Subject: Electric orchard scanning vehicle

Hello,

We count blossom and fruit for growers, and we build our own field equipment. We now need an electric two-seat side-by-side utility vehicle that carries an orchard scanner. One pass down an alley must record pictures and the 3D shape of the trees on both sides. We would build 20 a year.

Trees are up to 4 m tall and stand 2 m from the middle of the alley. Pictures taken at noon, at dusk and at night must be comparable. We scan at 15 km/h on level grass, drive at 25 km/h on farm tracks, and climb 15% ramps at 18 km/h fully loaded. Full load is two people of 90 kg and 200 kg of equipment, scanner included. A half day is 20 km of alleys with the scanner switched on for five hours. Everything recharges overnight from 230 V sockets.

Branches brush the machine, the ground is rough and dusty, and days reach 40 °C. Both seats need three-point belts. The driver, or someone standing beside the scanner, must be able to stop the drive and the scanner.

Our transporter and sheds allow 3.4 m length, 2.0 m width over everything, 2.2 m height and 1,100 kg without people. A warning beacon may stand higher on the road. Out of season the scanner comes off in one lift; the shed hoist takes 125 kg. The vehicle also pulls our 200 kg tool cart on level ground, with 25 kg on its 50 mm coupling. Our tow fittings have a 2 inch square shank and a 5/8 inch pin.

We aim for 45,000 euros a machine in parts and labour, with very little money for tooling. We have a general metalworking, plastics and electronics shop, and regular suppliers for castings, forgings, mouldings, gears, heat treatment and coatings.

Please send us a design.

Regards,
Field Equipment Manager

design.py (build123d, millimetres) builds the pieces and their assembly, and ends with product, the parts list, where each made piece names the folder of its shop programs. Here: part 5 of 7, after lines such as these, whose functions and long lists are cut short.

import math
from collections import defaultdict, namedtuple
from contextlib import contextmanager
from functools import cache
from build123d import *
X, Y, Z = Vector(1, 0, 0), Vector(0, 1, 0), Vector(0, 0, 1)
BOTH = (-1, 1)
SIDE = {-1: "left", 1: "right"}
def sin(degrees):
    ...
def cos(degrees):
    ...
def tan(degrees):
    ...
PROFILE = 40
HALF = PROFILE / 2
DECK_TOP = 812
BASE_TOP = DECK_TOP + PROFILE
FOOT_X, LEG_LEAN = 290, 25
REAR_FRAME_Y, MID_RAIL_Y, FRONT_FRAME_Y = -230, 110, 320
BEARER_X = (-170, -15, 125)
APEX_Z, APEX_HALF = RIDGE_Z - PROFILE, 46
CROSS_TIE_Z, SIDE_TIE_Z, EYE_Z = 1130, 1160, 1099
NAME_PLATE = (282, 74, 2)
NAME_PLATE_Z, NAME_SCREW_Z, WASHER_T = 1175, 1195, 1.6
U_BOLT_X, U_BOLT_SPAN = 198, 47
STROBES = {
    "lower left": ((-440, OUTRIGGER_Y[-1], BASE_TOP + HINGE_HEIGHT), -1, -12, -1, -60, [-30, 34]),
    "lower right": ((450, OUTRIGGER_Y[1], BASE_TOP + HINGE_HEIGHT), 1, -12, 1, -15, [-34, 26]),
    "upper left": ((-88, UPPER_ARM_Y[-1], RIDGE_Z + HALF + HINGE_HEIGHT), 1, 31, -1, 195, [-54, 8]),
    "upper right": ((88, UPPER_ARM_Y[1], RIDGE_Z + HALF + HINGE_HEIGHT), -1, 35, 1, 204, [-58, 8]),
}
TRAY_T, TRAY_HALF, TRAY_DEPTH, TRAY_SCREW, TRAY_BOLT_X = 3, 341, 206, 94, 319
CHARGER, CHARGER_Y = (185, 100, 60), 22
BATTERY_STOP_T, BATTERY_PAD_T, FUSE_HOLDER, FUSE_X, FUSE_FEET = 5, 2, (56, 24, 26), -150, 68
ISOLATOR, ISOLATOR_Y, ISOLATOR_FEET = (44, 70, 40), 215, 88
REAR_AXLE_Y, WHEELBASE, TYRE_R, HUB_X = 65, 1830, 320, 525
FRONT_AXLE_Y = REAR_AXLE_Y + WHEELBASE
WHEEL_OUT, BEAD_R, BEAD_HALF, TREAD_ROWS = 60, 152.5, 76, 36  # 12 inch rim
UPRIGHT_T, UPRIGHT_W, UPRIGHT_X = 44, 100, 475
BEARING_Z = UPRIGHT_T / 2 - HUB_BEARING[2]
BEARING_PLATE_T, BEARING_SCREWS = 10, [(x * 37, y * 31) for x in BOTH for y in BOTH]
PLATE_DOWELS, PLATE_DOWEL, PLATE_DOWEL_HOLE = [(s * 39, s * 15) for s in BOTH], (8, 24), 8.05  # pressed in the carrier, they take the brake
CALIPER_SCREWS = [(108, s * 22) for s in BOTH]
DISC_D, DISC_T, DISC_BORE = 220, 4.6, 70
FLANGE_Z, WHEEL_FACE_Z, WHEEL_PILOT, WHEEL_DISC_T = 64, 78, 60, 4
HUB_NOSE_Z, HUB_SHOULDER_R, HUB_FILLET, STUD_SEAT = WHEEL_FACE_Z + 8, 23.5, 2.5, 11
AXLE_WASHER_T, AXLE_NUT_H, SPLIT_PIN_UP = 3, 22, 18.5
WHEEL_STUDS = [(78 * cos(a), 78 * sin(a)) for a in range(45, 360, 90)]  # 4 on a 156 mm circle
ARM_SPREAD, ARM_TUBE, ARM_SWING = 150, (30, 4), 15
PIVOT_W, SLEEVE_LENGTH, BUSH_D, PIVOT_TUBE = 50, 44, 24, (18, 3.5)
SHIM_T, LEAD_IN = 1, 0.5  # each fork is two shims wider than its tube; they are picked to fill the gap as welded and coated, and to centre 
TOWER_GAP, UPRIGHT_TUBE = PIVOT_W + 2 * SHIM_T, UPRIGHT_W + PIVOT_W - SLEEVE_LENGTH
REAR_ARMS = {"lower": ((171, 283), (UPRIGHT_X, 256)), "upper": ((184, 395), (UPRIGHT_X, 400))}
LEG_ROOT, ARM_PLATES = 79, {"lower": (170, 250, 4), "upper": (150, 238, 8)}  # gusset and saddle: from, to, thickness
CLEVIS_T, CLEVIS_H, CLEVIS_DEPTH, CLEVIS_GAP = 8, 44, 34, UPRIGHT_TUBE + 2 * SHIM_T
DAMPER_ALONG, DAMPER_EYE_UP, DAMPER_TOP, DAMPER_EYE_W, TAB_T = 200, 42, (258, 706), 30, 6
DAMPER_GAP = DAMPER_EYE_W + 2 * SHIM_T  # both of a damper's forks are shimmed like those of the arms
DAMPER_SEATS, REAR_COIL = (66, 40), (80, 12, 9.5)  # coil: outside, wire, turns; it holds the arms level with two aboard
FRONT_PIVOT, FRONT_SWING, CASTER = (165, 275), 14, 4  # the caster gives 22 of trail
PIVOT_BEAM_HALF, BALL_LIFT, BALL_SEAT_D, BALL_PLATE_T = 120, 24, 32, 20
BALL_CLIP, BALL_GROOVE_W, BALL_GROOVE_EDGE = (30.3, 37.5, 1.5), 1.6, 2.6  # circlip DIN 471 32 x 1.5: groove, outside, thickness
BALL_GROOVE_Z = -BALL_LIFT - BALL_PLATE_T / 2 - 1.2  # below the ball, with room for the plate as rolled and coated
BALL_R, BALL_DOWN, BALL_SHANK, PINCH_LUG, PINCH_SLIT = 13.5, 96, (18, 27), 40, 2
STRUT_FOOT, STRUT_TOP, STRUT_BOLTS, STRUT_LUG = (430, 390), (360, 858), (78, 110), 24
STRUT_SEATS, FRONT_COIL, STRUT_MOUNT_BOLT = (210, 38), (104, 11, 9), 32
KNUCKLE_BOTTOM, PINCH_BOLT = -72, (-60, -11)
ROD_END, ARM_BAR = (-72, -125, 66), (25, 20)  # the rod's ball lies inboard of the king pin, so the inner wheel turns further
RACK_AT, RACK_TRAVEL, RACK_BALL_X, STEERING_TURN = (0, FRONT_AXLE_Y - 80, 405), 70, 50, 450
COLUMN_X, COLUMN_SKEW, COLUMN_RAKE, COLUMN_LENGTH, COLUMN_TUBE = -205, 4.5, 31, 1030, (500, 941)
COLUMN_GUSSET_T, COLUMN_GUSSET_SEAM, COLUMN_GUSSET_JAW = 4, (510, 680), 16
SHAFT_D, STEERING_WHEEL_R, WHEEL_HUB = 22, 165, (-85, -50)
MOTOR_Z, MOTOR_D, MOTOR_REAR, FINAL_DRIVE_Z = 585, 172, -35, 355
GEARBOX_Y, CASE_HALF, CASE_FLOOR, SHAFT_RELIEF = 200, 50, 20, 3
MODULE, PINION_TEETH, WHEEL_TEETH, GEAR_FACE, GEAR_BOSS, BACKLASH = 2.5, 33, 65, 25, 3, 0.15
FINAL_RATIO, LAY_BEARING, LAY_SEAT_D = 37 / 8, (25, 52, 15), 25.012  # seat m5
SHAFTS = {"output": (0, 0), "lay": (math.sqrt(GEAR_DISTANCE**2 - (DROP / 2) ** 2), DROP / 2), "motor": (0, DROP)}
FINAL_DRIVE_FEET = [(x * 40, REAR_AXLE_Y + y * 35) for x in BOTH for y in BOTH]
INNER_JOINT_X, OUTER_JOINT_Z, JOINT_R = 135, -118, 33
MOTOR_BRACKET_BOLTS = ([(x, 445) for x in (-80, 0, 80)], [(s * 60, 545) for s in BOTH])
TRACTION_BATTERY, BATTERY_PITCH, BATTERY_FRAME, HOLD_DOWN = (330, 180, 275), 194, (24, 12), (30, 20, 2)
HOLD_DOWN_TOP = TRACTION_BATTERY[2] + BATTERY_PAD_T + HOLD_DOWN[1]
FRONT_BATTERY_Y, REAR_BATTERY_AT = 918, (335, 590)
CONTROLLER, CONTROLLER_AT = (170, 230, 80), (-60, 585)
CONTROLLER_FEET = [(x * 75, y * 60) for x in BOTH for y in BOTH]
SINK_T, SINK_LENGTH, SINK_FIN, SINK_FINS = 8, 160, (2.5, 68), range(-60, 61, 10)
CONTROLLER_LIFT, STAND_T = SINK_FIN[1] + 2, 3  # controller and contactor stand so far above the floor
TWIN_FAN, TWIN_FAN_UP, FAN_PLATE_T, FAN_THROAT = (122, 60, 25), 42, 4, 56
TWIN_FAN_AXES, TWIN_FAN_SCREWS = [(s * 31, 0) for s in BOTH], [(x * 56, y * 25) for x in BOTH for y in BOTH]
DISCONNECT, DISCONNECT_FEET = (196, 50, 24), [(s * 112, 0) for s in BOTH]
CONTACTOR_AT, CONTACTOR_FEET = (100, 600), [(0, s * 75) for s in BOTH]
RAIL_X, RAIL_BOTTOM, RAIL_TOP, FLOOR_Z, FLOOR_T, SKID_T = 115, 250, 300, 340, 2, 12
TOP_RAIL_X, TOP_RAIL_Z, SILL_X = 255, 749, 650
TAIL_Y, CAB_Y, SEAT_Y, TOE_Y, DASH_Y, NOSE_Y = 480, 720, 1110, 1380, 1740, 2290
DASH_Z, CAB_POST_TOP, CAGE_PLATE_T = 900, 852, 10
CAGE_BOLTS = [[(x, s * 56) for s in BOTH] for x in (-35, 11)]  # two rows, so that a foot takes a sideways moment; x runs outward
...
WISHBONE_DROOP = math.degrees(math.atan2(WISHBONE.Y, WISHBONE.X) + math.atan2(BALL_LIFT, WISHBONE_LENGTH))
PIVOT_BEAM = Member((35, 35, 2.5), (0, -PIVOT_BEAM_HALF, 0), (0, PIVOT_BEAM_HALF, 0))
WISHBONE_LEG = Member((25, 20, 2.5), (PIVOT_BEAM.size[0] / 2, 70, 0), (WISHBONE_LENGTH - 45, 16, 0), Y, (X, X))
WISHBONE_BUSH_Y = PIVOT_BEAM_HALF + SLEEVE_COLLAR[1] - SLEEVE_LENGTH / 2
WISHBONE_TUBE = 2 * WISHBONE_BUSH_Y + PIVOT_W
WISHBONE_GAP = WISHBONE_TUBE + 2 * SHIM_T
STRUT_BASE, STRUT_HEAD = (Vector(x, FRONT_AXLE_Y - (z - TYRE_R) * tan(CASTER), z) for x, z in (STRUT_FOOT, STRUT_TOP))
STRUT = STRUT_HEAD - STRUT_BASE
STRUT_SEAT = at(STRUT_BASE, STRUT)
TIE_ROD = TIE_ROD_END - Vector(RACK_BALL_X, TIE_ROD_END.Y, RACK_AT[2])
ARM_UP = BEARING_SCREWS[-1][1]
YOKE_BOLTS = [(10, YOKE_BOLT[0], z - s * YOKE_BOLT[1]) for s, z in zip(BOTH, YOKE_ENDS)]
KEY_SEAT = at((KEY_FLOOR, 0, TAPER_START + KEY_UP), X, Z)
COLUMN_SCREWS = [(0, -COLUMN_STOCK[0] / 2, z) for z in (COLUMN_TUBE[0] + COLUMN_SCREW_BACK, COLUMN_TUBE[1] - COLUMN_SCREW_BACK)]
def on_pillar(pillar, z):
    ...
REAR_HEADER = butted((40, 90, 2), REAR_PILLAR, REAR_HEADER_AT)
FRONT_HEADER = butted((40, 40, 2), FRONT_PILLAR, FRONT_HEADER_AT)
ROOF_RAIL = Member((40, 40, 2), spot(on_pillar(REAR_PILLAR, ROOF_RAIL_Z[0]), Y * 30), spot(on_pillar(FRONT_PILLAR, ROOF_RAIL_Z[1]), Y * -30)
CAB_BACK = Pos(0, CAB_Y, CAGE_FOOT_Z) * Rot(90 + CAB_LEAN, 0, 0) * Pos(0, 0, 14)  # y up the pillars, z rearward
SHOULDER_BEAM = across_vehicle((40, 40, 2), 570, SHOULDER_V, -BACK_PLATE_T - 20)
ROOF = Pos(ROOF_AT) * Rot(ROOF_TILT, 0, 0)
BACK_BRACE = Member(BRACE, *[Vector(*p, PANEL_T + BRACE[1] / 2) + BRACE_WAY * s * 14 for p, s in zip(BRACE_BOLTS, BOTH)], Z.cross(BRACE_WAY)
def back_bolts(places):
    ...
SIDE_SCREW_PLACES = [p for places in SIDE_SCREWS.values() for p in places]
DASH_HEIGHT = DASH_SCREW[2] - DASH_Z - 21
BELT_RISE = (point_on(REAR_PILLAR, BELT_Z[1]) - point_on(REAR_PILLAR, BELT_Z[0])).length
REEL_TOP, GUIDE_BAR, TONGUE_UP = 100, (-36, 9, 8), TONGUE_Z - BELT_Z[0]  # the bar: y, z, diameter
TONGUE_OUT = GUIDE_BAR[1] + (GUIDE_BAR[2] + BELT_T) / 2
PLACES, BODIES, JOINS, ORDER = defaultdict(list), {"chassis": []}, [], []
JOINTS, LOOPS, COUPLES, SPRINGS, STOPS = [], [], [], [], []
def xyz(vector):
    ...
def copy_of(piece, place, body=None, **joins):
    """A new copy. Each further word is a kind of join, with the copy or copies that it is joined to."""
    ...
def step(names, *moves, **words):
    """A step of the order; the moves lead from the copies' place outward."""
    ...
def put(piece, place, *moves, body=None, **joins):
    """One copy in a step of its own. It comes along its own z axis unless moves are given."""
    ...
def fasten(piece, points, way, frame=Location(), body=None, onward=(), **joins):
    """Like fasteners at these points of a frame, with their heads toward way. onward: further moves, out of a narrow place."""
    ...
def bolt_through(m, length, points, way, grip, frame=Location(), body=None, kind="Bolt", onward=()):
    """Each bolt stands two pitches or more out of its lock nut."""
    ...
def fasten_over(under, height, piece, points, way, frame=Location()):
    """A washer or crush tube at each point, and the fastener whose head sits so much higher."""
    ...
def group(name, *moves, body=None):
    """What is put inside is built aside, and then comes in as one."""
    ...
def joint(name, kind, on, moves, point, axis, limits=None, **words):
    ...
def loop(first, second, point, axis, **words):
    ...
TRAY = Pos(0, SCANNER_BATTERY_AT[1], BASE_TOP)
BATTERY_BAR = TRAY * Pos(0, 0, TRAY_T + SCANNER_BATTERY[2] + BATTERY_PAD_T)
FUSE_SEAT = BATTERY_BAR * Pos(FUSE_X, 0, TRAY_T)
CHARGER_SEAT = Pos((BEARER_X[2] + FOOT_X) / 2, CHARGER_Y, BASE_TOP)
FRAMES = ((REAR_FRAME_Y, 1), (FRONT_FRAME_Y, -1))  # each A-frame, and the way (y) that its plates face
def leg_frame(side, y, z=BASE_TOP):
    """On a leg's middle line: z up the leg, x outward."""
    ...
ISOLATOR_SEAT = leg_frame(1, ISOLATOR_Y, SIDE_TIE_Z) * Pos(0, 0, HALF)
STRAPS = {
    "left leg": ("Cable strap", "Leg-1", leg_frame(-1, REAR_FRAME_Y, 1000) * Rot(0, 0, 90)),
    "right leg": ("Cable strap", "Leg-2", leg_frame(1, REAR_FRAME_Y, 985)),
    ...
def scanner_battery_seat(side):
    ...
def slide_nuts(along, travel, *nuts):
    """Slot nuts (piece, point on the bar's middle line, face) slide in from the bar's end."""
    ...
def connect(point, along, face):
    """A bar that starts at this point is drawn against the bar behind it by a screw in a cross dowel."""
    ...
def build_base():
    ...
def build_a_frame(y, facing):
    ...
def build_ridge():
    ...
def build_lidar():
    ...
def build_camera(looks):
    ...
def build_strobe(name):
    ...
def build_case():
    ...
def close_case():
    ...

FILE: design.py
def build_battery_tray():
    with group("battery tray", Z * 60):
        tray = put("Battery tray", TRAY)
        fasten("Clinch nut", [(s * TRAY_BOLT_X, 0, 0) for s in BOTH], -Z, TRAY, press=tray)
    fasten("Battery stop", [(0, s * TRAY_SCREW, TRAY_T) for s in BOTH], Z, TRAY)
    fasten("Button screw M6x16", [(*p, TRAY_T + BATTERY_STOP_T) for p in TRAY_SCREWS], Z, TRAY)


def build_scanner_supply():
    for s in BOTH:
        battery = copy_of("Scanner battery", scanner_battery_seat(s), rests="Battery tray-1")  # the bar also clamps it
        step([battery, copy_of("Scanner battery lid", scanner_battery_seat(s))], Z * 260)
    with group("battery bar", Z * 60):
        put("Battery pad", BATTERY_BAR * Pos(0, 0, -BATTERY_PAD_T), Z * -20, glue=put("Battery bar", BATTERY_BAR))
    step([copy_of("Short battery bolt", BATTERY_BAR * Pos(s * TRAY_BOLT_X, 0, TRAY_T)) for s in BOTH], Z * 245)
    put("Battery fuse", FUSE_SEAT)
    fasten("Button screw M3x8", [(x, 0, 5) for x in span(FUSE_FEET)], Z, FUSE_SEAT)
    put("Charger", CHARGER_SEAT)
    fasten("Button screw M6x14", [(x, CHARGER_Y, BASE_TOP + 6) for x in (BEARER_X[2], FOOT_X)], Z)


def strap_cables():
    step([copy_of(piece, place, tie=bar) for piece, bar, place in STRAPS.values()], in_place="wound")


def boot_terminals(harnesses):
    lugs = [end for laid in harnesses for end in laid["ends"].values() if end["by"] == "ring M8"]
    step([copy_of("Terminal boot", at(end["at"], Z, end["out"]), press=end["on"]) for end in lugs], Z * 25)


def build_scanner():
    build_base()
    for y, facing in FRAMES:
        build_a_frame(y, facing)
    build_battery_tray()
    build_case()
    build_scanner_supply()
    for s in BOTH:
        outward = heading(leg_frame(s, 0), X)
        with group(f"{SIDE[s]} side tie", outward * 200):
            put("Side tie", at((s * leg_x(SIDE_TIE_Z), (REAR_FRAME_Y + FRONT_FRAME_Y) / 2, SIDE_TIE_Z), Y, outward))
            if s > 0:
                slide_nuts(Y, 160, *[("Slot nut", spot(ISOLATOR_SEAT, (0, y, -HALF)), heading(ISOLATOR_SEAT)) for y in span(ISOLATOR_FEET)])
        for y, facing in FRAMES:
            connect((s * leg_x(SIDE_TIE_Z), y + facing * HALF, SIDE_TIE_Z), Y * facing, outward)
    put("Isolator", ISOLATOR_SEAT)
    fasten("Button screw M6x14", [(0, y, 5) for y in span(ISOLATOR_FEET)], Z, ISOLATOR_SEAT)
    boot_terminals(scanner_battery_cables())
    seats = [Vector(s * leg_x(NAME_SCREW_Z), REAR_FRAME_Y - HALF, NAME_SCREW_Z) for s in BOTH]
    fasten("Washer", seats, -Y)  # they lift the plate off the cable straps
    put("Name plate", at((0, seats[0].Y - WASHER_T, NAME_PLATE_Z), -Y))
    fasten("Button screw M6x14", [seat - Y * (WASHER_T + NAME_PLATE[2]) for seat in seats], -Y)
    slide_nuts(X, 80, *[("Slot nut", (0, y, APEX_Z), Z) for y, _ in FRAMES])
    build_ridge()
    build_lidar()
    for s in BOTH:
        build_camera(s)
    for name in STROBES:
        build_strobe(name)
    strap_cables()
    close_case()


def clamp_scanner():
    for y, facing in FRAMES:
        for s in BOTH:
            frame = at((s * U_BOLT_X, y, BASE_TOP), Z, Y)
            under = -PROFILE - DECK_T - 4
            put("U bolt", frame, Z * 65, Y * facing * -80, Z * 1100)
            put("Backing plate", frame * Pos(0, 0, under), Z * -25)
            fasten("Lock nut M6", [(x, 0, under) for x in span(U_BOLT_SPAN)], -Z, frame)


ON_FLOOR = Pos(0, 0, FLOOR_Z + FLOOR_T)
LEVER = ON_FLOOR * Pos(LEVER_AT)
CONTROLLER_SEAT, CONTACTOR_SEAT = ON_FLOOR * Pos(*CONTROLLER_AT, CONTROLLER_LIFT + SINK_T), ON_FLOOR * Pos(*CONTACTOR_AT, CONTROLLER_LIFT)
FAN_SEAT = ON_FLOOR * Pos(CONTROLLER_AT) * at((0, SINK_LENGTH / 2 + 2 + FAN_PLATE_T, TWIN_FAN_UP), Y, -X)
DISCONNECT_SEAT = ON_FLOOR * Pos(0, REAR_BATTERY_AT[1], HOLD_DOWN_TOP)
MOTOR = GEARBOX * Pos(shaft_spot("motor"))
CHARGE_SOCKET = at((CHARGE_SOCKET_AT[0], SEAT_Y + 23, CHARGE_SOCKET_AT[1]), Y)
FASCIA = at((0, NOSE_Y, FASCIA_Z), Y, -X)
BEACON_LUG, BEACON_REST = (on_side(-1, on_pillar(REAR_PILLAR, z) * Pos(25, -24, 0)) for z in (BEACON_Z, BEACON_REST_Z))
TRACTION_SEATS = {(s, k): ON_FLOOR * (Pos(s * (k + 0.5) * BATTERY_PITCH, FRONT_BATTERY_Y) * Rot(0, 0, -90 * s * (-1) ** k) if k < 3 else Pos(s * REAR_BATTERY_AT[0], REAR_BATTERY_AT[1]))
                  for s in BOTH for k in range(4)}


def corner_frame(side, axle):
    y, lean = (REAR_AXLE_Y, 0) if axle == "rear" else (FRONT_AXLE_Y, CASTER)
    return Pos(side * HUB_X, y, TYRE_R) * Rot(lean, 0, 0) * at(z=X * side, x=Y * side)


def caliper_frame(side, axle):
    """The hydraulic calipers sit behind the rear axle and ahead of the front one."""
    return corner_frame(side, axle) * half_turn((side > 0) == (axle == "rear"))


def tail_lamp_frame(side):
    return at((side * TAIL_LAMP_AT[0], *TAIL_LAMP_AT[1:]), -Y)


def on_dash(piece):
    return Pos(*DASH_SWITCHES[piece], DASH_SCREW[2])


def belt_anchor(side, z):
    pillar = on_pillar(REAR_PILLAR, z)
    return on_side(side, pillar * at((-BELT_IN, REAR_PILLAR.size[1] / 2 + BELT_LUG_T, 0), Y, -X))


def buckle_anchor(side):
    """On the lug's outer face: y along the stalk."""
    return on_side(side, at(BUCKLE_AT, X, (0, sin(BUCKLE_RISE), -cos(BUCKLE_RISE))))


def lap_anchor(side):
    """On the lug's inner face: y up."""
    return on_side(side, at((SILL_X - SEAT_RAIL.size[0] / 2 - LAP_LUG_T, *LAP_AT), -X, -Y))


def flat_on(side, place, t):
    """The place of a flat piece on either side; on the left it is turned over."""
    return place if side > 0 else on_side(side, place * Pos(0, 0, t), "z")


def weld_chassis():
    """All seams are MIG welded, and the frame is coated afterward."""
    def pair(piece, member, way, *onto, shift=Location()):
        return {s: put(piece, on_side(s, shift * seat_of(member)), way * 60, weld=[o[s] if isinstance(o, dict) else o for o in onto]) for s in BOTH}

    rail = pair("Backbone rail", BACKBONE, Z)
    rails = list(rail.values())
    hitch = put("Hitch beam", seat_of(HITCH_BEAM), Z * 60, weld=rails)
    put("Hitch receiver", seat_of(RECEIVER), Z * 60, weld=hitch)
    put("Skid plate", Pos(0, 0, RAIL_BOTTOM - SKID_T), Z * -60, weld=rails)
    tail = put("Tail beam", seat_of(TAIL_BEAM), Z * 60, weld=rails)
    beams = [put("Floor beam", Pos(0, y, 0) * seat_of(FLOOR_BEAM), Z * 60, weld=rails) for y in (CAB_Y, SEAT_Y, TOE_Y)]
    sill = pair("Sill", SILL, Z, *beams)
    pan = put("Floor pan", Pos(0, 0, FLOOR_Z), weld=[tail, *beams])
    for foot in CONTROLLER_FEET:
        put("Controller post", CONTROLLER_SEAT * Pos(*foot, -SINK_T), weld=pan)
    put("Fan plate", FAN_SEAT * Pos(0, 0, -FAN_PLATE_T), Z * 100, weld=pan)
    put("Contactor stand", CONTACTOR_SEAT, weld=pan)
    put("Front battery frame", ON_FLOOR * Pos(0, FRONT_BATTERY_Y), weld=pan)
    for s in BOTH:
        put("Rear battery frame", TRACTION_SEATS[s, 3], weld=pan)
    cab_post, seat_post, toe_post = (pair(piece, member, Z, sill) for piece, member in (("Cab post", CAB_POST), ("Seat post", SEAT_POST), ("Toe post", TOE_POST)))
    cab_beam = put("Cab beam", seat_of(CAB_BEAM), Y * -60, weld=cab_post.values())
    seat_beam = put("Seat beam", seat_of(SEAT_BEAM), Z * 60, weld=seat_post.values())
    seat_rail = pair("Seat rail", SEAT_RAIL, -Z, cab_post, seat_beam)
    webs, cheeks = [], []
    for y in span(ARM_SPREAD, REAR_AXLE_Y):
        webs.append({s: put("Tower web", on_side(s, at((TOWER_FOOT_X, y, RAIL_TOP), (cos(TOWER_LEAN), 0, -sin(TOWER_LEAN)))), Z * 60) for s in BOTH})
        for face in (y - TOWER_GAP / 2, y + TOWER_GAP / 2 + TOWER_T):
            cheeks.append({s: put("Tower cheek", flat_on(s, at((0, face, 0), -Y), TOWER_T), X * s * 60, weld=[rail[s], webs[-1][s]]) for s in BOTH})
    put("Motor beam", seat_of(MOTOR_BEAM), Y * -60, weld=webs[0].values())
    top_rail = pair("Top rail", TOP_RAIL, Z, cab_beam, *cheeks)
    put("Lever plate", Pos(0, 0, FLOOR_Z - LEVER_PLATE_T), Z * -60, weld=[pan, *beams[1:]])
    under, behind = (Pos(0, *place) * seat_of(FOOTWELL_BEAM) for place in FOOTWELL_BEAMS)
    well = put("Footwell", Location(), weld=[beams[-1], put("Footwell beam", under, Z * 60, weld=rails)])
    put("Footwell beam", behind, Y * 60, weld=well)
    for s in BOTH:
        cheek = put("Footwell cheek", flat_on(s, at((FOOTWELL_X, 0, 0), X), FLOOR_T), X * s * 60, weld=[well, pan])
        put("Toe board", flat_on(s, TOE_BOARD * Pos(0, 0, -FLOOR_T), FLOOR_T), heading(TOE_BOARD) * 60, weld=[toe_post[s], cheek])
    dash_beam = put("Dash beam", seat_of(DASH_BEAM), Z * 60, weld=[*toe_post.values(), well])
    strut_beam = put("Strut beam", seat_of(STRUT_BEAM), Z * 60, weld=pair("Strut post", STRUT_POST, Z, rail).values())
    pair("Cowl rail", COWL_RAIL, Z, dash_beam, strut_beam)
    nose_post = pair("Nose post", NOSE_POST, Z, rail)
    pair("Nose rail", NOSE_RAIL, Z, strut_beam, nose_post)
    bonnet_beam = put("Bonnet beam", seat_of(BONNET_BEAM), Z * 60, weld=nose_post.values())
    bonnet_arm = pair("Bonnet arm", BONNET_ARM, Y, strut_beam)
    bumper = put("Bumper beam", seat_of(BUMPER_BEAM), Y * 60, weld=rails)
    stay = put("Column stay", seat_of(COLUMN_STAY), Y * -60, weld=dash_beam)
    gussets = []
    for x in span(COLUMN_STAY.size[0] + COLUMN_GUSSET_T):
        level = Pos(heading(COLUMN) * (-x * tan(COLUMN_SKEW) / cos(COLUMN_RAKE)))
        gussets.append(put("Column gusset", level * COLUMN_FOOT * at((x - COLUMN_GUSSET_T / 2, 0, 0), X), Y * -60, weld=[dash_beam, stay]))
    put("Column tube", COLUMN, Y * -60, weld=[stay, *gussets])
    bar_ends = []
    for s in BOTH:
        for y in (WISHBONE_GAP / 2 + TAB_T, -WISHBONE_GAP / 2):
            put("Wishbone tab", flat_on(s, at((FRONT_PIVOT[0], FRONT_BALL.Y + y, FRONT_PIVOT[1]), -Y), TAB_T), X * s * 60, weld=rail[s])
        for y in (DAMPER_GAP / 2 + TAB_T, -DAMPER_GAP / 2):
            put("Damper hanger", flat_on(s, at((DAMPER_TOP[0], REAR_AXLE_Y + y, DAMPER_TOP[1]), -Y), TAB_T), X * s * 60, weld=top_rail[s])
        put("Buckle lug", flat_on(s, at((BUCKLE_AT[0] - BELT_LUG_T, CAB_Y, TOP_RAIL_Z), X), BELT_LUG_T), Y * -60, weld=cab_beam)
        put("Lap lug", lap_anchor(s) * Pos(0, 0, -LAP_LUG_T), weld=seat_rail[s])
        put("Cage plate", Pos(s * SILL_X, CAB_Y, CAB_POST_TOP) * half_turn(s < 0), weld=cab_post[s])
        put("Cage plate", Pos(s * SILL_X, DASH_Y, DASH_Z + 20) * half_turn(s < 0), weld=dash_beam)
        for piece, (x, y, z), beam in (("Bonnet boss", BONNET_SCREW, strut_beam), ("Short bonnet boss", BONNET_SIDE_SCREW, bonnet_arm[s]), ("Short bonnet boss", BONNET_NOSE_SCREW, bonnet_beam), ("Dash boss", DASH_SCREW, dash_beam)):
            put(piece, Pos(s * x, y, z - PANEL_T), weld=beam)
        steps = [put("Step bracket", flat_on(s, at((BAR_X, y, SIDE_BAR[0][2]), -Y), 6), X * s * 60, weld=sill[s]) for y in STEP_Y]
        bar_ends.append(put("Side bar", Pos(s * BAR_X, 0, 0), X * s * 60, weld=steps))
        bar_ends.append(put("Nose bar post", at((s * BAR_POST_X - 3, *NOSE_BAR_AT), X), Z * 60, weld=bumper))
    put("Nose bar", Location(), (Y + Z) * 40, weld=bar_ends)

def build_drive():
    shaft = {name: GEARBOX * Pos(shaft_spot(name)) for name in SHAFTS}
    line = math.degrees(math.atan2(*shaft_spot("lay")[::-1]))
    turn = {"motor": -line, "lay": 180 - line + 180 / WHEEL_TEETH}  # a tooth of each pinion stands in a gap of its wheel
    turn["output"] = line + 180 / WHEEL_TEETH + (180 + line - turn["lay"]) * PINION_TEETH / WHEEL_TEETH
    motor, lay, output = (shaft[name] * Rot(0, 0, turn[name]) for name in ("motor", "lay", "output"))

    def splined(piece, frame, stage, body, way, turned_over=False):
        seat = at((0, 0, STAGE_Z[stage] + GEAR_FACE), -Z) if turned_over else Pos(0, 0, STAGE_Z[stage])
        return put(piece, frame * seat, way * 60, body=body)

    with group("drive unit", Y * 60, Z * 600):
        case = put("Gearbox case", GEARBOX)
        fasten("Dowel pin 5x20", [(*p, CASE_HALF - 10) for p in GEARBOX_DOWELS], Z, GEARBOX, press=case)
        step([copy_of("Motor stator", shaft["motor"]), copy_of("Motor rotor", motor, "motor rotor"), copy_of("Motor encoder", at((0, MOTOR_REAR, MOTOR_Z), -Y))], Y * -70)
        axle = at((0, REAR_AXLE_Y, FINAL_DRIVE_Z), X)
        step([copy_of("Final drive housing", GEARBOX), copy_of("Final drive pinion", output, "output shaft"), copy_of("Differential", axle, "differential")], Y * -90)
        fasten("Cap screw M8x25", flange_screws(CASE_FLOOR - 9), Z, GEARBOX)
        first_pinion = splined("Pinion", motor, 0, "motor rotor", Y)
        put("Circlip", motor * Pos(0, 0, STAGE_Z[0] + GEAR_FACE), body="motor rotor")
        with group("layshaft", Y * 70, body="layshaft"):
            spindle = put("Layshaft", lay * Pos(0, 0, CASE_HALF))
            put("Gear spacer", lay * Pos(0, 0, STAGE_Z[0] + GEAR_FACE))
            first_wheel, second_pinion = splined("Layshaft wheel", lay, 0, "layshaft", -Y), splined("Layshaft pinion", lay, 1, "layshaft", Y, True)
            for z, way in ((CASE_FLOOR - LAY_BEARING[2], -Y), (2 * CASE_HALF - CASE_FLOOR, Y)):
                step([copy_of("Layshaft inner ring", lay * Pos(0, 0, z), press=spindle), copy_of("Layshaft outer ring", lay * Pos(0, 0, z), "chassis")], way * 30)
        second_wheel = splined("Gear wheel", output, 1, "output shaft", Y)
        put("Circlip", output * Pos(0, 0, STAGE_Z[1] + GEAR_FACE), body="output shaft")
        put("Gearbox cover", GEARBOX)  # it and both flanges are set in sealant, and the case is filled with oil to the level plug; neither is drawn
        front = GEARBOX * Pos(0, 0, 2 * CASE_HALF)
        fasten("Cap screw M6x65", GEARBOX_SCREWS, Z, front)
        fasten("Oil plug", OIL_PLUGS[:2], Z, front)
        fasten("Gearbox breather", OIL_PLUGS[2:], Z, front)
    fasten("Bolt M10x30", [(*p, RAIL_BOTTOM - SKID_T) for p in FINAL_DRIVE_FEET], -Z)
    fasten("Long crush tube", [(x, MOTOR_REAR, z) for x, z in MOTOR_BRACKET_BOLTS[0]], -Y)
    put("Motor bracket", at((0, MOTOR_REAR, MOTOR_Z), -Y))
    low, high = ([(x, MOTOR_REAR - 4, z) for x, z in row] for row in MOTOR_BRACKET_BOLTS)
    bolt_through(10, 70, low, -Y, 54)
    fasten("Bolt M8x16", high, -Y)
    for body, frame in (("motor rotor", motor), ("layshaft", lay), ("output shaft", output)):
        joint(body, "hinge", "chassis", body, spot(frame, Z * (CASE_HALF if body == "layshaft" else -10)), Y)
    joint("differential", "hinge", "chassis", "differential", axle.position, -X)
    stage = -WHEEL_TEETH / PINION_TEETH
    COUPLES.extend([
        {"follows": "output shaft", "drive": "differential", "ratio": FINAL_RATIO, "between": ["Final drive pinion-1", "Differential-1"], "unit": True},
        {"follows": "layshaft", "drive": "output shaft", "ratio": stage, "between": [second_pinion, second_wheel]},
        {"follows": "motor rotor", "drive": "layshaft", "ratio": stage, "between": [first_pinion, first_wheel]},
    ])


def build_hub(side, axle, carrier):
    """Bearing, its plate, hub, disc and calipers on an upright or knuckle. The parking calipers sit ahead of the rear axle."""
    frame, braked, wheel = corner_frame(side, axle), caliper_frame(side, axle), f"{SIDE[side]} {axle} wheel"
    out, seat = heading(frame), frame * Pos(0, 0, BEARING_Z)
    inner = copy_of("Hub inner ring", seat, wheel)
    step([copy_of("Hub outer ring", seat, press=carrier), inner], out * 50)
    fasten("Dowel pin 8x24", [(*p, CALIPER_BACK - PLATE_DOWEL[1]) for p in PLATE_DOWELS], Z, frame, press=carrier)
    put(f"{axle.title()} bearing plate", braked * Pos(0, 0, UPRIGHT_T / 2))
    fasten("Bolt M8x25", [(*p, CALIPER_BACK) for p in BEARING_SCREWS], Z, frame)
    with group(f"{wheel} hub", out * 60, body=wheel):
        hub = put("Hub", frame, press=inner)
        put("Brake disc", frame * Pos(0, 0, FLANGE_Z - DISC_T), out * -90)
        step([copy_of("Wheel stud", frame * at((*p, FLANGE_Z - DISC_T), -Z), press=hub) for p in WHEEL_STUDS], out * -45)
    for piece, ear in [("Caliper", braked), *[("Parking caliper", braked * half_turn(True))] * (axle == "rear")]:
        put(piece, ear, heading(ear, X) * 50)
        fasten("Bolt M8x25", [(*p, UPRIGHT_T / 2) for p in CALIPER_SCREWS], -Z, ear)


def lock_hub(side, axle):
    nose, wheel = corner_frame(side, axle) * Pos(0, 0, HUB_NOSE_Z), f"{SIDE[side]} {axle} wheel"
    put("Axle washer", nose, body=wheel)
    put("Axle nut", nose * Pos(0, 0, AXLE_WASHER_T), body=wheel)
    put("Split pin", nose * Pos(0, 0, AXLE_WASHER_T + SPLIT_PIN_UP), heading(nose, X) * -40, body=wheel)


def shim(pivots, tube, way, body=None):
    """A shim is slid in at each end of these pivots' tubes."""
    step([copy_of("Pivot shim", at(pivot + Y * y, Y), body) for pivot in pivots for y in span(tube + SHIM_T)], way.normalized() * 50)


def build_rear_arm(side, level):
    frame, length, body = on_side(side, arm_frame(level), "y"), arm_length(level), f"{SIDE[side]} {level} arm"
    up, inward = heading(frame) * 40, heading(frame, X) * -30
    with group(body, X * side * 120, body=body):
        clevis = put("Arm clevis", frame * Pos(length, 0, 0), up)
        legs = [put(f"{level.title()} arm tube", frame * Rot(a, 0, 0) * seat_of(arm_leg(level)), inward, weld=clevis) for a in (180, 0)]
        if level == "upper":
            saddle = put("Arm saddle", frame * Pos(0, 0, ARM_TUBE[0] / 2), up, weld=legs)
            for y in (DAMPER_GAP / 2 + TAB_T, -DAMPER_GAP / 2):
                put("Damper tab", frame * at((DAMPER_ALONG, y, 0), -Y), up, weld=saddle)
        else:
            put("Arm gusset", frame * Pos(0, 0, -ARM_PLATES[level][2] / 2), up, weld=legs)
        places = [frame * at((0, y, 0), Y * y) for y in span(ARM_SPREAD)]
        for place, sleeve in [(place, put("Pivot sleeve", place, inward, weld=leg)) for place, leg in zip(places, legs)]:
            put("Pivot bush", place * at(Z * (-SLEEVE_LENGTH / 2), -Z), press=sleeve)
        step([copy_of("Short pivot tube", place, "chassis") for place in places], Y * 55)
    return body


def build_rear_corner(s):
    side, frame, out = SIDE[s], corner_frame(s, "rear"), X * s
    upright, wheel, shaft, plunge, damper, rod = (f"{side} {name}" for name in ("upright", "rear wheel", "half shaft", "inner joint", "damper", "damper rod"))
    pivots = {level: [Vector(s * x, REAR_AXLE_Y, z) for x, z in ends] for level, ends in REAR_ARMS.items()}
    tower = TOWER_GAP + 2 * TOWER_T
    stay = Vector(s * TOWER_BOLT[0], REAR_AXLE_Y - ARM_SPREAD / 2, TOWER_BOLT[1])
    put("Short pivot tube", at(stay, Y), out * 60)
    shim([stay], PIVOT_W, out)
    bolt_through(10, 80, [stay - Y * (tower / 2)], -Y, tower, kind="Flange bolt")
    lower, upper = build_rear_arm(s, "lower"), build_rear_arm(s, "upper")
    shim([inner + Y * y for inner, _ in pivots.values() for y in span(ARM_SPREAD)], PIVOT_W, out - Z)
    for way in (-Y, Y):
        bolt_through(10, 80, [inner + way * ((ARM_SPREAD + tower) / 2) for inner, _ in pivots.values()], way, tower, kind="Flange bolt")
    inner, outer = Vector(s * INNER_JOINT_X, REAR_AXLE_Y, FINAL_DRIVE_Z), spot(frame, Z * OUTER_JOINT_Z)
    bell, bar, stub = step([copy_of("Inner joint", at(inner, out), plunge), copy_of("Half shaft", at(inner, outer - inner), shaft), copy_of("Outer joint", frame, wheel)], out * 90, (outer - inner) * 1.5)
    with group(upright, out * 170, body=upright):
        carrier = put("Rear upright", frame)
        for way in (-Y, Y):
            step([copy_of("Pivot bush", at(pivot + way * (UPRIGHT_W / 2), way), press=carrier) for _, pivot in pivots.values()], way * 50)
        step([copy_of("Upright pivot tube", at(pivot, Y), arm) for (_, pivot), arm in zip(pivots.values(), (lower, upper))], Y * 110)
        build_hub(s, "rear", carrier)
    lock_hub(s, "rear")
    reach = CLEVIS_GAP / 2 + CLEVIS_T
    for (_, pivot), arm, way in zip(pivots.values(), (lower, upper), (-Z, Z)):
        shim([pivot], UPRIGHT_TUBE, way, arm)
        put("Short pivot bolt", at(pivot - Y * reach, -Y), Y * -150, body=arm)
        fasten("Lock nut M10", [pivot + Y * reach], Y, body=arm)
    foot = on_side(s, at(DAMPER_FOOT, DAMPER))
    head, seat = foot * Pos(0, 0, DAMPER.length), foot * Pos(0, 0, DAMPER_SEATS[0])
    *_, spring = step([copy_of("Damper body", foot, damper), copy_of("Damper rod", head, rod), copy_of("Rear spring", seat, damper)], out * 70)
    shim([foot.position], DAMPER_EYE_W, out, upper)
    shim([head.position], DAMPER_EYE_W, out)
    reach = DAMPER_GAP / 2 + TAB_T
    bolt_through(10, 60, [foot.position - Y * reach], -Y, 2 * reach, body=upper)
    for piece, way in (("Bolt M10x60", -Y), ("Lock nut M10", Y)):
        put(piece, at(head.position + way * reach, way), way * 150)
    joint(f"{side} rear suspension", "hinge", "chassis", lower, pivots["lower"][0], Y * -s, [-ARM_SWING, ARM_SWING], holds_by="load")  # the spring carries it, and the damper's buffers end its travel
    joint(upright, "hinge", lower, upright, pivots["lower"][1], Y)
    joint(upper, "hinge", "chassis", upper, pivots["upper"][0], Y)
    loop(upper, upright, pivots["upper"][1], Y)
    joint(damper, "hinge", upper, damper, foot.position, Y)
    joint(rod, "slide", damper, rod, spot(foot, Z * 150), heading(foot))
    loop(rod, "chassis", head.position, Y)
    SPRINGS.append({"copy": spring, "from": [damper, xyz(seat.position)], "to": [rod, xyz(spot(head, Z * -DAMPER_SEATS[1]))]})
    joint(wheel, "hinge", upright, wheel, frame.position, -X)
    joint(plunge, "slide", "differential", plunge, inner - out * 90, out)
    joint(shaft, "ball", plunge, shaft, inner, (outer - inner).normalized())
    loop(shaft, wheel, outer, out, type="ball")
    COUPLES.append({"follows": wheel, "drive": "differential", "ratio": 1, "between": [stub, bar], "unit": True})  # a half shaft, no reducer; in a bend the two wheels turn at different speeds


def build_front_corner(s):
    side, frame, out = SIDE[s], corner_frame(s, "front"), X * s
    arm, knuckle, wheel, rod = (f"{side} {name}" for name in ("wishbone", "knuckle", "front wheel", "strut rod"))
    pivot = on_side(s, Pos(FRONT_PIVOT[0], FRONT_BALL.Y, FRONT_PIVOT[1]) * Rot(0, WISHBONE_DROOP, 0), "y")
    ball, up = pivot * Pos(WISHBONE_LENGTH, 0, BALL_LIFT), heading(pivot) * 50
    with group(arm, out * 60, body=arm):
        beam = put("Wishbone beam", pivot * seat_of(PIVOT_BEAM), up)
        legs = [put("Wishbone leg", pivot * Rot(a, 0, 0) * seat_of(WISHBONE_LEG), up, weld=beam) for a in (0, 180)]
        nose = put("Ball joint plate", pivot * Pos(WISHBONE_LENGTH, 0, -BALL_PLATE_T / 2), weld=legs)
        ends = [pivot * at((0, e * WISHBONE_BUSH_Y, 0), Y * e) for e in BOTH]
        for place, sleeve in [(place, put("Wishbone sleeve", place, weld=beam)) for place in ends]:
            put("Pivot bush", place * Pos(0, 0, SLEEVE_LENGTH / 2), press=sleeve)
        put("Long pivot tube", at(pivot.position, Y), Y * 270, body="chassis")
        _, stud = step([copy_of("Ball joint housing", ball, press=nose), copy_of("Ball joint stud", at(ball.position, heading(KNUCKLE)), knuckle)], up)
        put("Ball joint circlip", ball * Pos(0, 0, BALL_GROOVE_Z - BALL_GROOVE_W), -up)
    shim([pivot.position], WISHBONE_TUBE, -Z)
    reach = WISHBONE_GAP / 2 + TAB_T
    put("Long pivot bolt", at(pivot.position - Y * reach, -Y), Y * -305)
    put("Lock nut M10", at(pivot.position + Y * reach, Y), Y * 30, Z * -100)
    foot = on_side(s, STRUT_SEAT, "y")
    head, seat = foot * Pos(0, 0, STRUT.length), foot * Pos(0, 0, STRUT_SEATS[0])
    with group(knuckle, heading(KNUCKLE) * 40, body=knuckle):
        build_hub(s, "front", put("Knuckle", frame, clamp=stud))
        put("Stub spindle", frame, out * -140, body=wheel)
        lock_hub(s, "front")
    bolt_through(8, 55, [(s * PINCH_LUG / 2, *PINCH_BOLT)], X * s, PINCH_LUG, frame, knuckle)
    *_, spring = step([copy_of("Strut body", foot, knuckle), copy_of("Strut rod", head, rod), copy_of("Strut mount", Pos(head.position)), copy_of("Front spring", seat, knuckle)], out * -42, Y * 150)
    fasten_over("Beam crush tube", 0, "Bolt M8x50", [(x, STRUT_HEAD.Y, DASH_Z + 21) for x in span(2 * STRUT_MOUNT_BOLT, s * STRUT_TOP[0])], Z)
    bolt_through(10, 50, [(s * (STRUT_LUG / 2 + 4), v, 0) for v in STRUT_BOLTS], X * s, STRUT_LUG + 8, frame, knuckle)
    joint(f"{side} front suspension", "hinge", "chassis", arm, pivot.position, Y * -s, [-FRONT_SWING, FRONT_SWING], holds_by="load")  # the spring carries it, and the strut's buffers end its travel
    joint(knuckle, "ball", arm, knuckle, ball.position, (head.position - ball.position).normalized())
    joint(rod, "slide", knuckle, rod, spot(foot, Z * 250), heading(foot))
    loop(rod, "chassis", head.position, heading(foot), type="ball")
    SPRINGS.append({"copy": spring, "from": [knuckle, xyz(seat.position)], "to": [rod, xyz(spot(head, Z * -STRUT_SEATS[1]))]})
    joint(wheel, "hinge", knuckle, wheel, frame.position, -X)


def build_steering_gear():
    parts = [copy_of("Rack housing", Pos(RACK_AT)), copy_of("Rack", Pos(RACK_AT), "rack"), copy_of("Steering pinion", COLUMN, "steering wheel")]
    for s in BOTH:
        rod, knuckle = f"{SIDE[s]} tie rod", f"{SIDE[s]} knuckle"
        place = on_side(s, at(TIE_ROD_END - TIE_ROD, TIE_ROD, Z), "y")
        end = spot(place, Z * TIE_ROD.length)
        parts += [copy_of("Tie rod", place, rod), copy_of("Tie rod stud", at(end, -heading(KNUCKLE)), knuckle)]
        joint(rod, "ball", "rack", rod, place.position, heading(place))
        loop(rod, knuckle, end, Z, type="ball")
    step(parts, Z * 30, X * -900)
    fasten_over("Long crush tube", 0, "Bolt M10x70", [(s * RAIL_X, RACK_AT[1], RAIL_BOTTOM) for s in BOTH], -Z)


def build_steering():
    w, t = ARM_BAR
    for s in BOTH:
        knuckle, frame = f"{SIDE[s]} knuckle", corner_frame(s, "front")
        put("Steering arm", flat_on(s, KNUCKLE * Pos(0, 0, ARM_UP - t / 2), t), heading(KNUCKLE) * -38, X * -s * 60, body=knuckle)
        fasten("Bolt M8x50", [(x, ARM_UP, -UPRIGHT_T / 2 - w) for x in span(2 * BEARING_SCREWS[-1][0])], -Z, frame, knuckle)
        fasten("Lock nut M10", [(s * ROD_END[1], ARM_UP - t / 2, ROD_END[0])], -Y, frame, knuckle)
    for z, way in zip(COLUMN_TUBE, (-Z, Z)):
        put("Column bush", COLUMN * at((0, 0, z), way), heading(COLUMN, way) * 30, press="Column tube-1")
    fasten("Button screw M3x6", COLUMN_SCREWS, -Y, COLUMN)
    link = put("Intermediate shaft", COLUMN, heading(COLUMN) * 105, heading(COLUMN, Y) * -60, Y * -300, Z * 700, body="steering wheel", clamp="Steering pinion-1")
    put("Column spacer", COLUMN, heading(COLUMN, Y) * -60, Y * -300, Z * 700, body="steering wheel")
    put("Steering shaft", COLUMN, heading(COLUMN) * 670, body="steering wheel", clamp=link)
    fasten("Bolt M8x25", YOKE_BOLTS, X, COLUMN, "steering wheel")
    put("Wheel key", COLUMN * KEY_SEAT, body="steering wheel")
    put("Steering wheel", COLUMN * Pos(0, 0, COLUMN_LENGTH), body="steering wheel")
    put("Bolt M8x25", COLUMN * Pos(0, 0, COLUMN_LENGTH + WHEEL_HUB[1] + 10), body="steering wheel")


def build_pedals():
    hinges = {name: pedal_frame(name) * Pos(0, 0, PEDAL_HINGE) * Rot(-PEDAL_REST, 0, 0) for name in PEDAL_X}
    for name, hinge in hinges.items():
        pair = step([copy_of(f"{name.title()} base", pedal_frame(name)), copy_of(f"{name.title()} pedal", hinge, name)], Y * -200, Z * 600)
        fasten("Bolt M8x16", [(*p, -FOOTWELL_T) for p in PEDAL_BOLTS], -Z, pedal_frame(name))
        joint(name, "hinge", "chassis", name, hinge.position, X, [0, PEDAL_STROKE[name]], holds_by=pair)  # the unit's spring holds it on its upper stop
    pin = spot(hinges["brake"], Y * -PUSH_ROD_DOWN)
    _, off, ahead = spot(MASTER_CYLINDER.inverse(), pin)
    piston = MASTER_CYLINDER * Pos(0, 0, ahead - math.sqrt(PUSH_ROD_LENGTH**2 - off**2))
    step([copy_of("Master cylinder", MASTER_CYLINDER), copy_of("Brake piston", piston, "brake piston"), copy_of("Push rod", at(piston.position, pin - piston.position), "push rod")], Y * 110, X * 135, Y * 180, Z * 300)
    fasten("Bolt M8x25", [(*p, -10) for p in CYLINDER_BOLTS], -Z, MASTER_CYLINDER, onward=[Y * 280, X * -700])
    head = at(pin - X * (FORK_W / 2), -X)
    put("Clevis pin", head, X * -35, Y * -200, Z * 600, body="push rod")
    fasten("Clevis washer", [pin + X * (FORK_W / 2)], X, body="push rod")
    put("Clevis split pin", head * Pos(0, 0, -CLEVIS_PIN[2]), Y * -40, body="push rod")
    joint("push rod", "hinge", "brake", "push rod", pin, X)
    joint("brake piston", "slide", "chassis", "brake piston", spot(piston, Z * -40), Y)
    loop("push rod", "brake piston", piston.position, Y, type="ball")
    hinge = LEVER * Pos(0, 0, 20) * Rot(60, 0, 0)
    pair = step([copy_of("Parking base", LEVER), copy_of("Parking lever", hinge, "parking")], Z * 600)
    fasten("Bolt M8x16", [(*p, -FLOOR_T - LEVER_PLATE_T) for p in LEVER_BOLTS], -Z, LEVER)
    joint("parking", "hinge", "chassis", "parking", hinge.position, -X, [-25, 0], holds_by=pair)


def build_traction_supply():
    put("Controller fan", FAN_SEAT, Y * 150, Z * 500)
    fasten("Button screw M4x30", [(*p, TWIN_FAN[2]) for p in TWIN_FAN_SCREWS], Z, FAN_SEAT)
    for piece, place in (("Heat sink", CONTROLLER_SEAT * at(z=Y)), ("Motor controller", CONTROLLER_SEAT), ("Contactor", CONTACTOR_SEAT)):
        put(piece, place, Z * 120, Y * -30, Z * 500)
    fasten("Bolt M6x30", [(*p, 12) for p in CONTROLLER_FEET], Z, CONTROLLER_SEAT)
    bolt_through(6, 25, [(*p, 12) for p in CONTACTOR_FEET], Z, 12 + STAND_T, CONTACTOR_SEAT)
    for (s, k), seat in TRACTION_SEATS.items():
        battery = copy_of("Traction battery", seat, rests="Floor pan-1")  # its hold-down also clamps it
        step([battery, copy_of("Traction battery lid", seat)], *([Z * 450] if k < 3 else [Z * 25, X * s * 500]))
    for row, (_, y) in BATTERY_ROWS.items():
        with group(f"{row} hold-down", Z * 40):
            bar = put(f"{row.title()} hold down", ON_FLOOR * at((0, y, HOLD_DOWN_TOP - HOLD_DOWN[1] / 2), X), Z * 40)
            fasten("Hold down pad", [seat.position + Z * (HOLD_DOWN_TOP - HOLD_DOWN[1]) for seat in TRACTION_SEATS.values() if round(seat.position.Y) == y], -Z, glue=bar)
    step([copy_of("Long battery bolt", ON_FLOOR * Pos(*p, HOLD_DOWN_TOP)) for p in BATTERY_RODS], Z * 330)
    fasten("Lock nut M8", [(*p, FLOOR_Z) for p in BATTERY_RODS], -Z)
    put("Disconnect", DISCONNECT_SEAT)
    bolt_through(8, 40, [(*p, 6) for p in DISCONNECT_FEET], Z, 6 + HOLD_DOWN[1], DISCONNECT_SEAT)
    boot_terminals(traction_cables())


def weld_cage():
    rear, front, plates = {}, {}, []
    for s in BOTH:
        for name, member, posts in (("rear", REAR_PILLAR, rear), ("front", FRONT_PILLAR, front)):
            x, y, z = member.start
            posts[s] = copy_of(f"{SIDE[s].title()} {name} pillar", on_side(s, seat_of(member)))
            step([posts[s]], X * s * 80)
            put("Cage plate", Pos(s * x, y, z - CAGE_PLATE_T) * half_turn(s < 0), Z * -40, weld=posts[s])
            lug = on_pillar(member, BEACON_Z if posts is rear else MIRROR_Z) * at((25, -18, 0), -Y)
            put("Pillar lug", flat_on(s, lug, 6), X * s * 40, weld=posts[s])
        for z in BELT_Z:
            put("Belt lug", flat_on(s, belt_anchor(1, z) * Rot(0, 180, 0), BELT_LUG_T), Y * 40, weld=rear[s])
        put("Roof rail", on_side(s, seat_of(ROOF_RAIL)), X * s * 80, weld=[rear[s], front[s]])
        plates.append(put("Back plate", flat_on(s, CAB_BACK * Pos(0, 0, -BACK_PLATE_T), BACK_PLATE_T), X * -s * 40, weld=rear[s]))
    put("Pillar lug", flat_on(-1, on_pillar(REAR_PILLAR, BEACON_REST_Z) * at((25, -18, 0), -Y), 6), X * -40, weld=rear[-1])
    header = put("Rear header", seat_of(REAR_HEADER), Z * -60, Y * -100, weld=rear.values())
    put("Front header", seat_of(FRONT_HEADER), Z * -60, Y * 100, weld=front.values())
    put("Shoulder beam", CAB_BACK * seat_of(SHOULDER_BEAM), Y * 60, weld=plates)
    put("Grab handle", on_pillar(FRONT_PILLAR, HANDLE_Z) * Pos(-25, 0, 0), X * -40, weld=front[1])
    fasten("Roof boss", [(x, ROOF_AT[1] + PANEL_T, z) for x, z in ROOF_SCREWS], -Y, weld=header)


def build_belt(s):
    (low, high), lap = (belt_anchor(s, z) for z in BELT_Z), lap_anchor(s)
    put("Belt buckle", buckle_anchor(s))
    fasten("Bolt M10x20", [(0, 0, FITTING_T)], Z, buckle_anchor(s), onward=[Y * 300, Z * 600])
    belt = [copy_of("Belt retractor", low), copy_of(f"{SIDE[s].title()} belt webbing", low), copy_of("Belt guide", high), copy_of("Belt tongue", low * Pos(0, TONGUE_UP, TONGUE_OUT)), copy_of("Belt end fitting", lap)]
    step(belt, X * -s * 3, heading(low) * 160, Z * 40, X * s * 400)
    fasten("Bolt M10x20", [(0, y, FITTING_T) for y in (0, BELT_RISE)], Z, low, onward=[X * -s * 150, Y * -400])
    bolt_through(10, 30, [(0, 0, FITTING_T)], Z, FITTING_T + LAP_LUG_T, lap, onward=[Y * 300, Z * 600])

def build_body():
    for s in BOTH:
        put("Mud guard", flat_on(s, at((0, TAIL_Y - 20, 0), -Y), 4), Y * -30)
    fasten("Tapping screw 4.8x16", [(s * x, TAIL_Y - 24, FLOOR_Z - 20) for s in BOTH for x in GUARD_SCREW_X], -Y)
    step([copy_of("Tube plug", at((s * BAR_X, *SIDE_BAR[0][1:]), -Y), press=f"Side bar-{k}") for k, s in enumerate(BOTH, 1)], Y * -25)
    with group("kick panel", Y * 40):
        put("Kick panel", at((0, SEAT_Y + 23, 0), -Y))
        put("Charge socket", CHARGE_SOCKET)
        fasten("Large panel nut", [(0, 0, -3)], -Z, CHARGE_SOCKET)
    fasten("Tapping screw 4.8x16", [(x, SEAT_Y + 23, z) for x, z in KICK_SCREWS], Y)
    with group("fascia", Y * 8, Z * 400):
        put("Fascia", FASCIA)
        lamps = [(s * HEAD_LAMP_X, 35, 55) for s in BOTH]
        fasten("Head lamp", lamps, Z, FASCIA)
        fasten("Large panel nut", lamps, -Z, FASCIA * Pos(0, 0, -PANEL_T))
    fasten("Tapping screw 4.8x16", [(*p, PANEL_T) for p in FASCIA_SCREWS], Z, FASCIA)
    with group("cage", Z * 100):
        weld_cage()
    for pillar in (REAR_PILLAR, FRONT_PILLAR):
        x, y, z = pillar.start
        for s in BOTH:
            for row in CAGE_BOLTS:
                heads = [Vector(s * (x + u), y + v, z) for u, v in row]
                fasten("Bolt M10x35", heads, Z, onward=[X * s * math.copysign(55, row[0][0])] * (pillar is FRONT_PILLAR))
                step([copy_of("Lock nut M10", at(head - Z * (2 * CAGE_PLATE_T), -Z)) for head in heads], Z * -17, X * s * 140)
    for s in BOTH:
        build_belt(s)
    grommets = fasten("Seat grommet", [(s * SEAT_PEG_X, SEAT_Y, TOP_RAIL_Z + 20) for s in BOTH], Z, press="Seat beam-1")
    put("Seat cushion", Pos(0, SEAT_Y, TOP_RAIL_Z + 20), Z * 24.5, Y * 210, X * -1400, snap=grommets)
    with group("dash", Z * 170):
        put("Dash", Pos(0, DASH_Y, DASH_SCREW[2] - DASH_HEIGHT))
        for piece in DASH_SWITCHES:
            put(piece, on_dash(piece))
            put("Large panel nut", on_dash(piece) * at(Z * -PANEL_T, -Z), Z * -170)
    put("Bonnet", Pos(0, BONNET_REAR, BONNET_RIM), Z * 260)
    fasten_over("Washer", WASHER_T, "Button screw M6x16", [(s * DASH_SCREW[0], *DASH_SCREW[1:]) for s in BOTH], Z)
    fasten_over("Wide washer", WASHER_T, "Button screw M6x16", BONNET_SCREWS, Z)
    for s in BOTH:
        put(f"{SIDE[s].title()} side panel", at((s * SIDE_PANEL_X, 0, 0), X * s, Y * s), X * s * 40)
        fasten("Tapping screw 4.8x16", [(s * (SIDE_PANEL_X + PANEL_T), y, z) for y, z in SIDE_SCREW_PLACES], X * s)
    put("Seat back", CAB_BACK * Pos(0, 0, -BACK_PLATE_T - 40), heading(CAB_BACK) * -4, heading(CAB_BACK, Y) * 50, Y * 45, Z * 50, Y * 150)
    fasten_over("Beam crush tube", 0, "Bolt M8x55", [(s * SEAT_BACK_BOLT_X, SHOULDER_V, -BACK_PLATE_T) for s in BOTH], Z, CAB_BACK)
    put("Back panel", CAB_BACK)
    fasten("Panel screw", [(*p, PANEL_T) for p in back_bolts(BACK_BOLTS)], Z, CAB_BACK)
    for s in BOTH:
        put("Back brace", on_side(s, CAB_BACK * seat_of(BACK_BRACE)), heading(CAB_BACK) * 60)
    fasten_over("Brace crush tube", 0, "Button screw M8x30", [(*p, PANEL_T + BRACE[1]) for p in back_bolts(BRACE_BOLTS)], Z, CAB_BACK)
    put("Roof", ROOF * Pos(0, 0, -ROOF_EAR), Z * 160)
    fasten_over("Washer", WASHER_T, "Button screw M6x16", [(x, ROOF_AT[1], z) for x, z in ROOF_SCREWS], -Y)
    fasten("Tapping screw 4.8x16", [(s * ROOF_BOSS_X, FRONT_HEADER_AT[0], FRONT_HEADER_AT[1] + 20 + PANEL_T) for s in BOTH], Z)
    for s in BOTH:
        right = on_pillar(FRONT_PILLAR, MIRROR_Z) * Pos(25, -24, 0)
        pad, glass = (on_side(s, right * Pos(0, y, 0), "y") for y in (-43, -45))
        step([copy_of(f"{SIDE[s].title()} mirror", on_side(s, right)), copy_of("Mirror pad", pad), copy_of("Mirror glass", glass)], Y * -40)
        fasten("Button screw M6x14", [(s * 21, -8, z) for z in (-14, 14)], -Y, on_side(s, right))
    put("Beacon rest", BEACON_REST, X * -80)
    fasten("Button screw M6x14", [(-21, -8, z) for z in (-14, 14)], -Y, BEACON_REST)
    hinge = BEACON_LUG * Pos(-BEACON_HINGE[0], *BEACON_HINGE[1:])
    base, mast, _ = step([copy_of("Beacon base", BEACON_LUG), copy_of("Beacon mast", hinge, "beacon"), copy_of("Beacon lens", hinge, "beacon")], X * -80)
    fasten("Button screw M6x14", [(-21, -8, z) for z in (-14, 14)], -Y, BEACON_LUG)
    joint("beacon", "hinge", "chassis", "beacon", hinge.position, heading(hinge, Y), [0, 180], holds_by=[base, mast])


def build_deck():
    with group("deck", Y * -20, Z * 120):
        floor = put("Deck plate", Pos(0, 0, DECK_UNDER))
        put("Deck stop", Pos(FOOT_X + HALF, REAR_FRAME_Y, DECK_TOP), weld=floor)
        halves = [put("Deck rim", Pos(0, DECK_Y, DECK_UNDER - DECK_TUBE[0] / 2) * half_turn(front), Z * -60, weld=floor) for front in (False, True)]
        JOINS.append([*halves, "weld"])
        for y in DECK_BEARER_Y:
            bearer = put("Deck bearer", Pos(0, y, 0) * seat_of(DECK_BEARER), Z * -60, weld=floor)
            step([copy_of("Deck boss", at((s * TOP_RAIL_X, y, DECK_UNDER - DECK_BEARER.size[1]), -Z), weld=bearer) for s in BOTH], Z * -60)
        for s in BOTH:
            put("Tail lamp bracket", tail_lamp_frame(s) * Pos(0, 0, -TAIL_BRACKET_T), Z * -60, weld=floor)
        for s in BOTH:
            put("Tail lamp", tail_lamp_frame(s))
            fasten("Button screw M4x30", [(x, 0, TAIL_LAMP[2]) for x in span(2 * TAIL_LAMP_SCREW)], Z, tail_lamp_frame(s))
    fasten_over("Deck crush tube", 0, "Bolt M8x40", [(s * TOP_RAIL_X, y, TOP_RAIL_Z - 20) for s in BOTH for y in DECK_BEARER_Y], -Z)


def build_carrier():
    weld_chassis()
    build_drive()
    joint("steering", "hinge", "chassis", "steering wheel", COLUMN.position, heading(COLUMN), [-STEERING_TURN, STEERING_TURN])
    joint("rack", "slide", "chassis", "rack", RACK_AT, X)
    COUPLES.append({"follows": "rack", "drive": "steering", "ratio": RACK_TRAVEL / STEERING_TURN, "between": ["Rack-1", "Steering pinion-1"], "unit": True})
    STOPS.extend({"joint": "steering", "at": s * STEERING_TURN, "between": ["Rack-1", "Rack housing-1"]} for s in BOTH)
    build_steering_gear()
    for s in BOTH:
        build_rear_corner(s)
        build_front_corner(s)
    build_pedals()
    build_steering()
    build_traction_supply()
    build_deck()
    build_body()
    for s in BOTH:
        for axle in ("rear", "front"):
            frame, body = corner_frame(s, axle), f"{SIDE[s]} {axle} wheel"
            middle = frame * Pos(0, 0, WHEEL_OUT)
            step([copy_of("Rim", middle, body), copy_of("Tyre", at(middle.position, X), body)], X * s * 200)
            fasten("Wheel nut", [(*p, WHEEL_FACE_Z + WHEEL_DISC_T) for p in WHEEL_STUDS], Z, frame, body)
    hitch = Pos(0, HITCH_PIN_Y, HITCH_Z)
    put("Ball mount", hitch, Y * -100)
    put("Hitch pin", hitch, X * -90)
    put("Hitch clip", hitch * Pos(HITCH_CLIP_X, 0, 0), Z * 40)
    put("Tow ball", hitch * Pos(0, -165, -HITCH_DROP))
    fasten("Lock nut M20", [(0, -165, -HITCH_DROP - 12)], -Z, hitch)


# ---- Wiring. A run names its ends and holds in turn, with the points that the fitter leads it through.
FREE_LENGTHS = {  # mm from each end or hold to the next, run by run
    "Sensor head": [715, 790, 215, 955, 275, 315, 270, 1080, 115, 65, 460, 335, 260, 470, 410, 400, 320, 305, 121, 190, 200, 120, 120, 125, 125, 290, 290, 290, 290],
    "Left camera pigtail": [200],
    "Right camera pigtail": [200],
    "Lower left strobe": [350, 95, 225, 370, 120],
    "Lower right strobe": [875, 355, 120],
    "Data drive": [305, 285],
    "Network switch": [680, 290],
    "Scanner supply": [380, 120],
    "Computer supply": [115],
    "Computer link": [170],
    "Stop button": [105, 75, 110],
    "Fan lead": [100],
    "Logging switch": [170],
    "Scanner battery link": [75],
    "Scanner fuse lead": [125],
    "Scanner battery leads": [255, 415],
    "Charger leads": [570],
    "Left link 1": [145],
    "Left link 2": [300],
    "Left link 3": [420],
    "Right link 1": [145],
    "Right link 2": [300],
    "Right link 3": [420],
    "Right plus": [205],
    "Right minus": [280],
    "Left minus": [195],
    "Left plus": [132],
    "Contactor plus": [310],
    "Controller plus": [92],
    "Phase U": [595],
    "Phase V": [595],
    "Phase W": [595],
    "Charging leads": [280, 280, 200, 155],
    "Loom": [220, 270, 405, 355, 340, 300, 195, 500, 380, 575, 460, 805, 155, 320, 345, 275, 140, 335, 330, 275, 510, 480, 650, 165, 205, 575, 205, 660, 200, 200, 200, 155],
    "Drive signals": [690, 300],
    "Controller fan lead": [285],
    "Left rear brake": [150, 515, 205, 460, 212, 272, 322, 162, 162, 162, 305],
    "Right rear brake": [150, 515, 220, 530, 212, 272, 322, 162, 162, 162, 305],
    "Left front brake": [255, 535],
    "Right front brake": [565, 535],
}
COLOURS = ["red", "black", "white", "green", "yellow", "blue"]


def nearest(piece, point):
    return f"{piece}-{1 + min(range(len(PLACES[piece])), key=lambda k: (PLACES[piece][k].position - Vector(point)).length)}"


def end(piece, by, frame, point, out, row=None, **words):
    """An end at a point of the copy that sits in this frame."""
    return {"on": nearest(piece, frame.position), "by": by, "at": xyz(spot(frame, point)), "out": xyz(heading(frame, out)), **({"row": xyz(heading(frame, row))} if row else {}), **words}
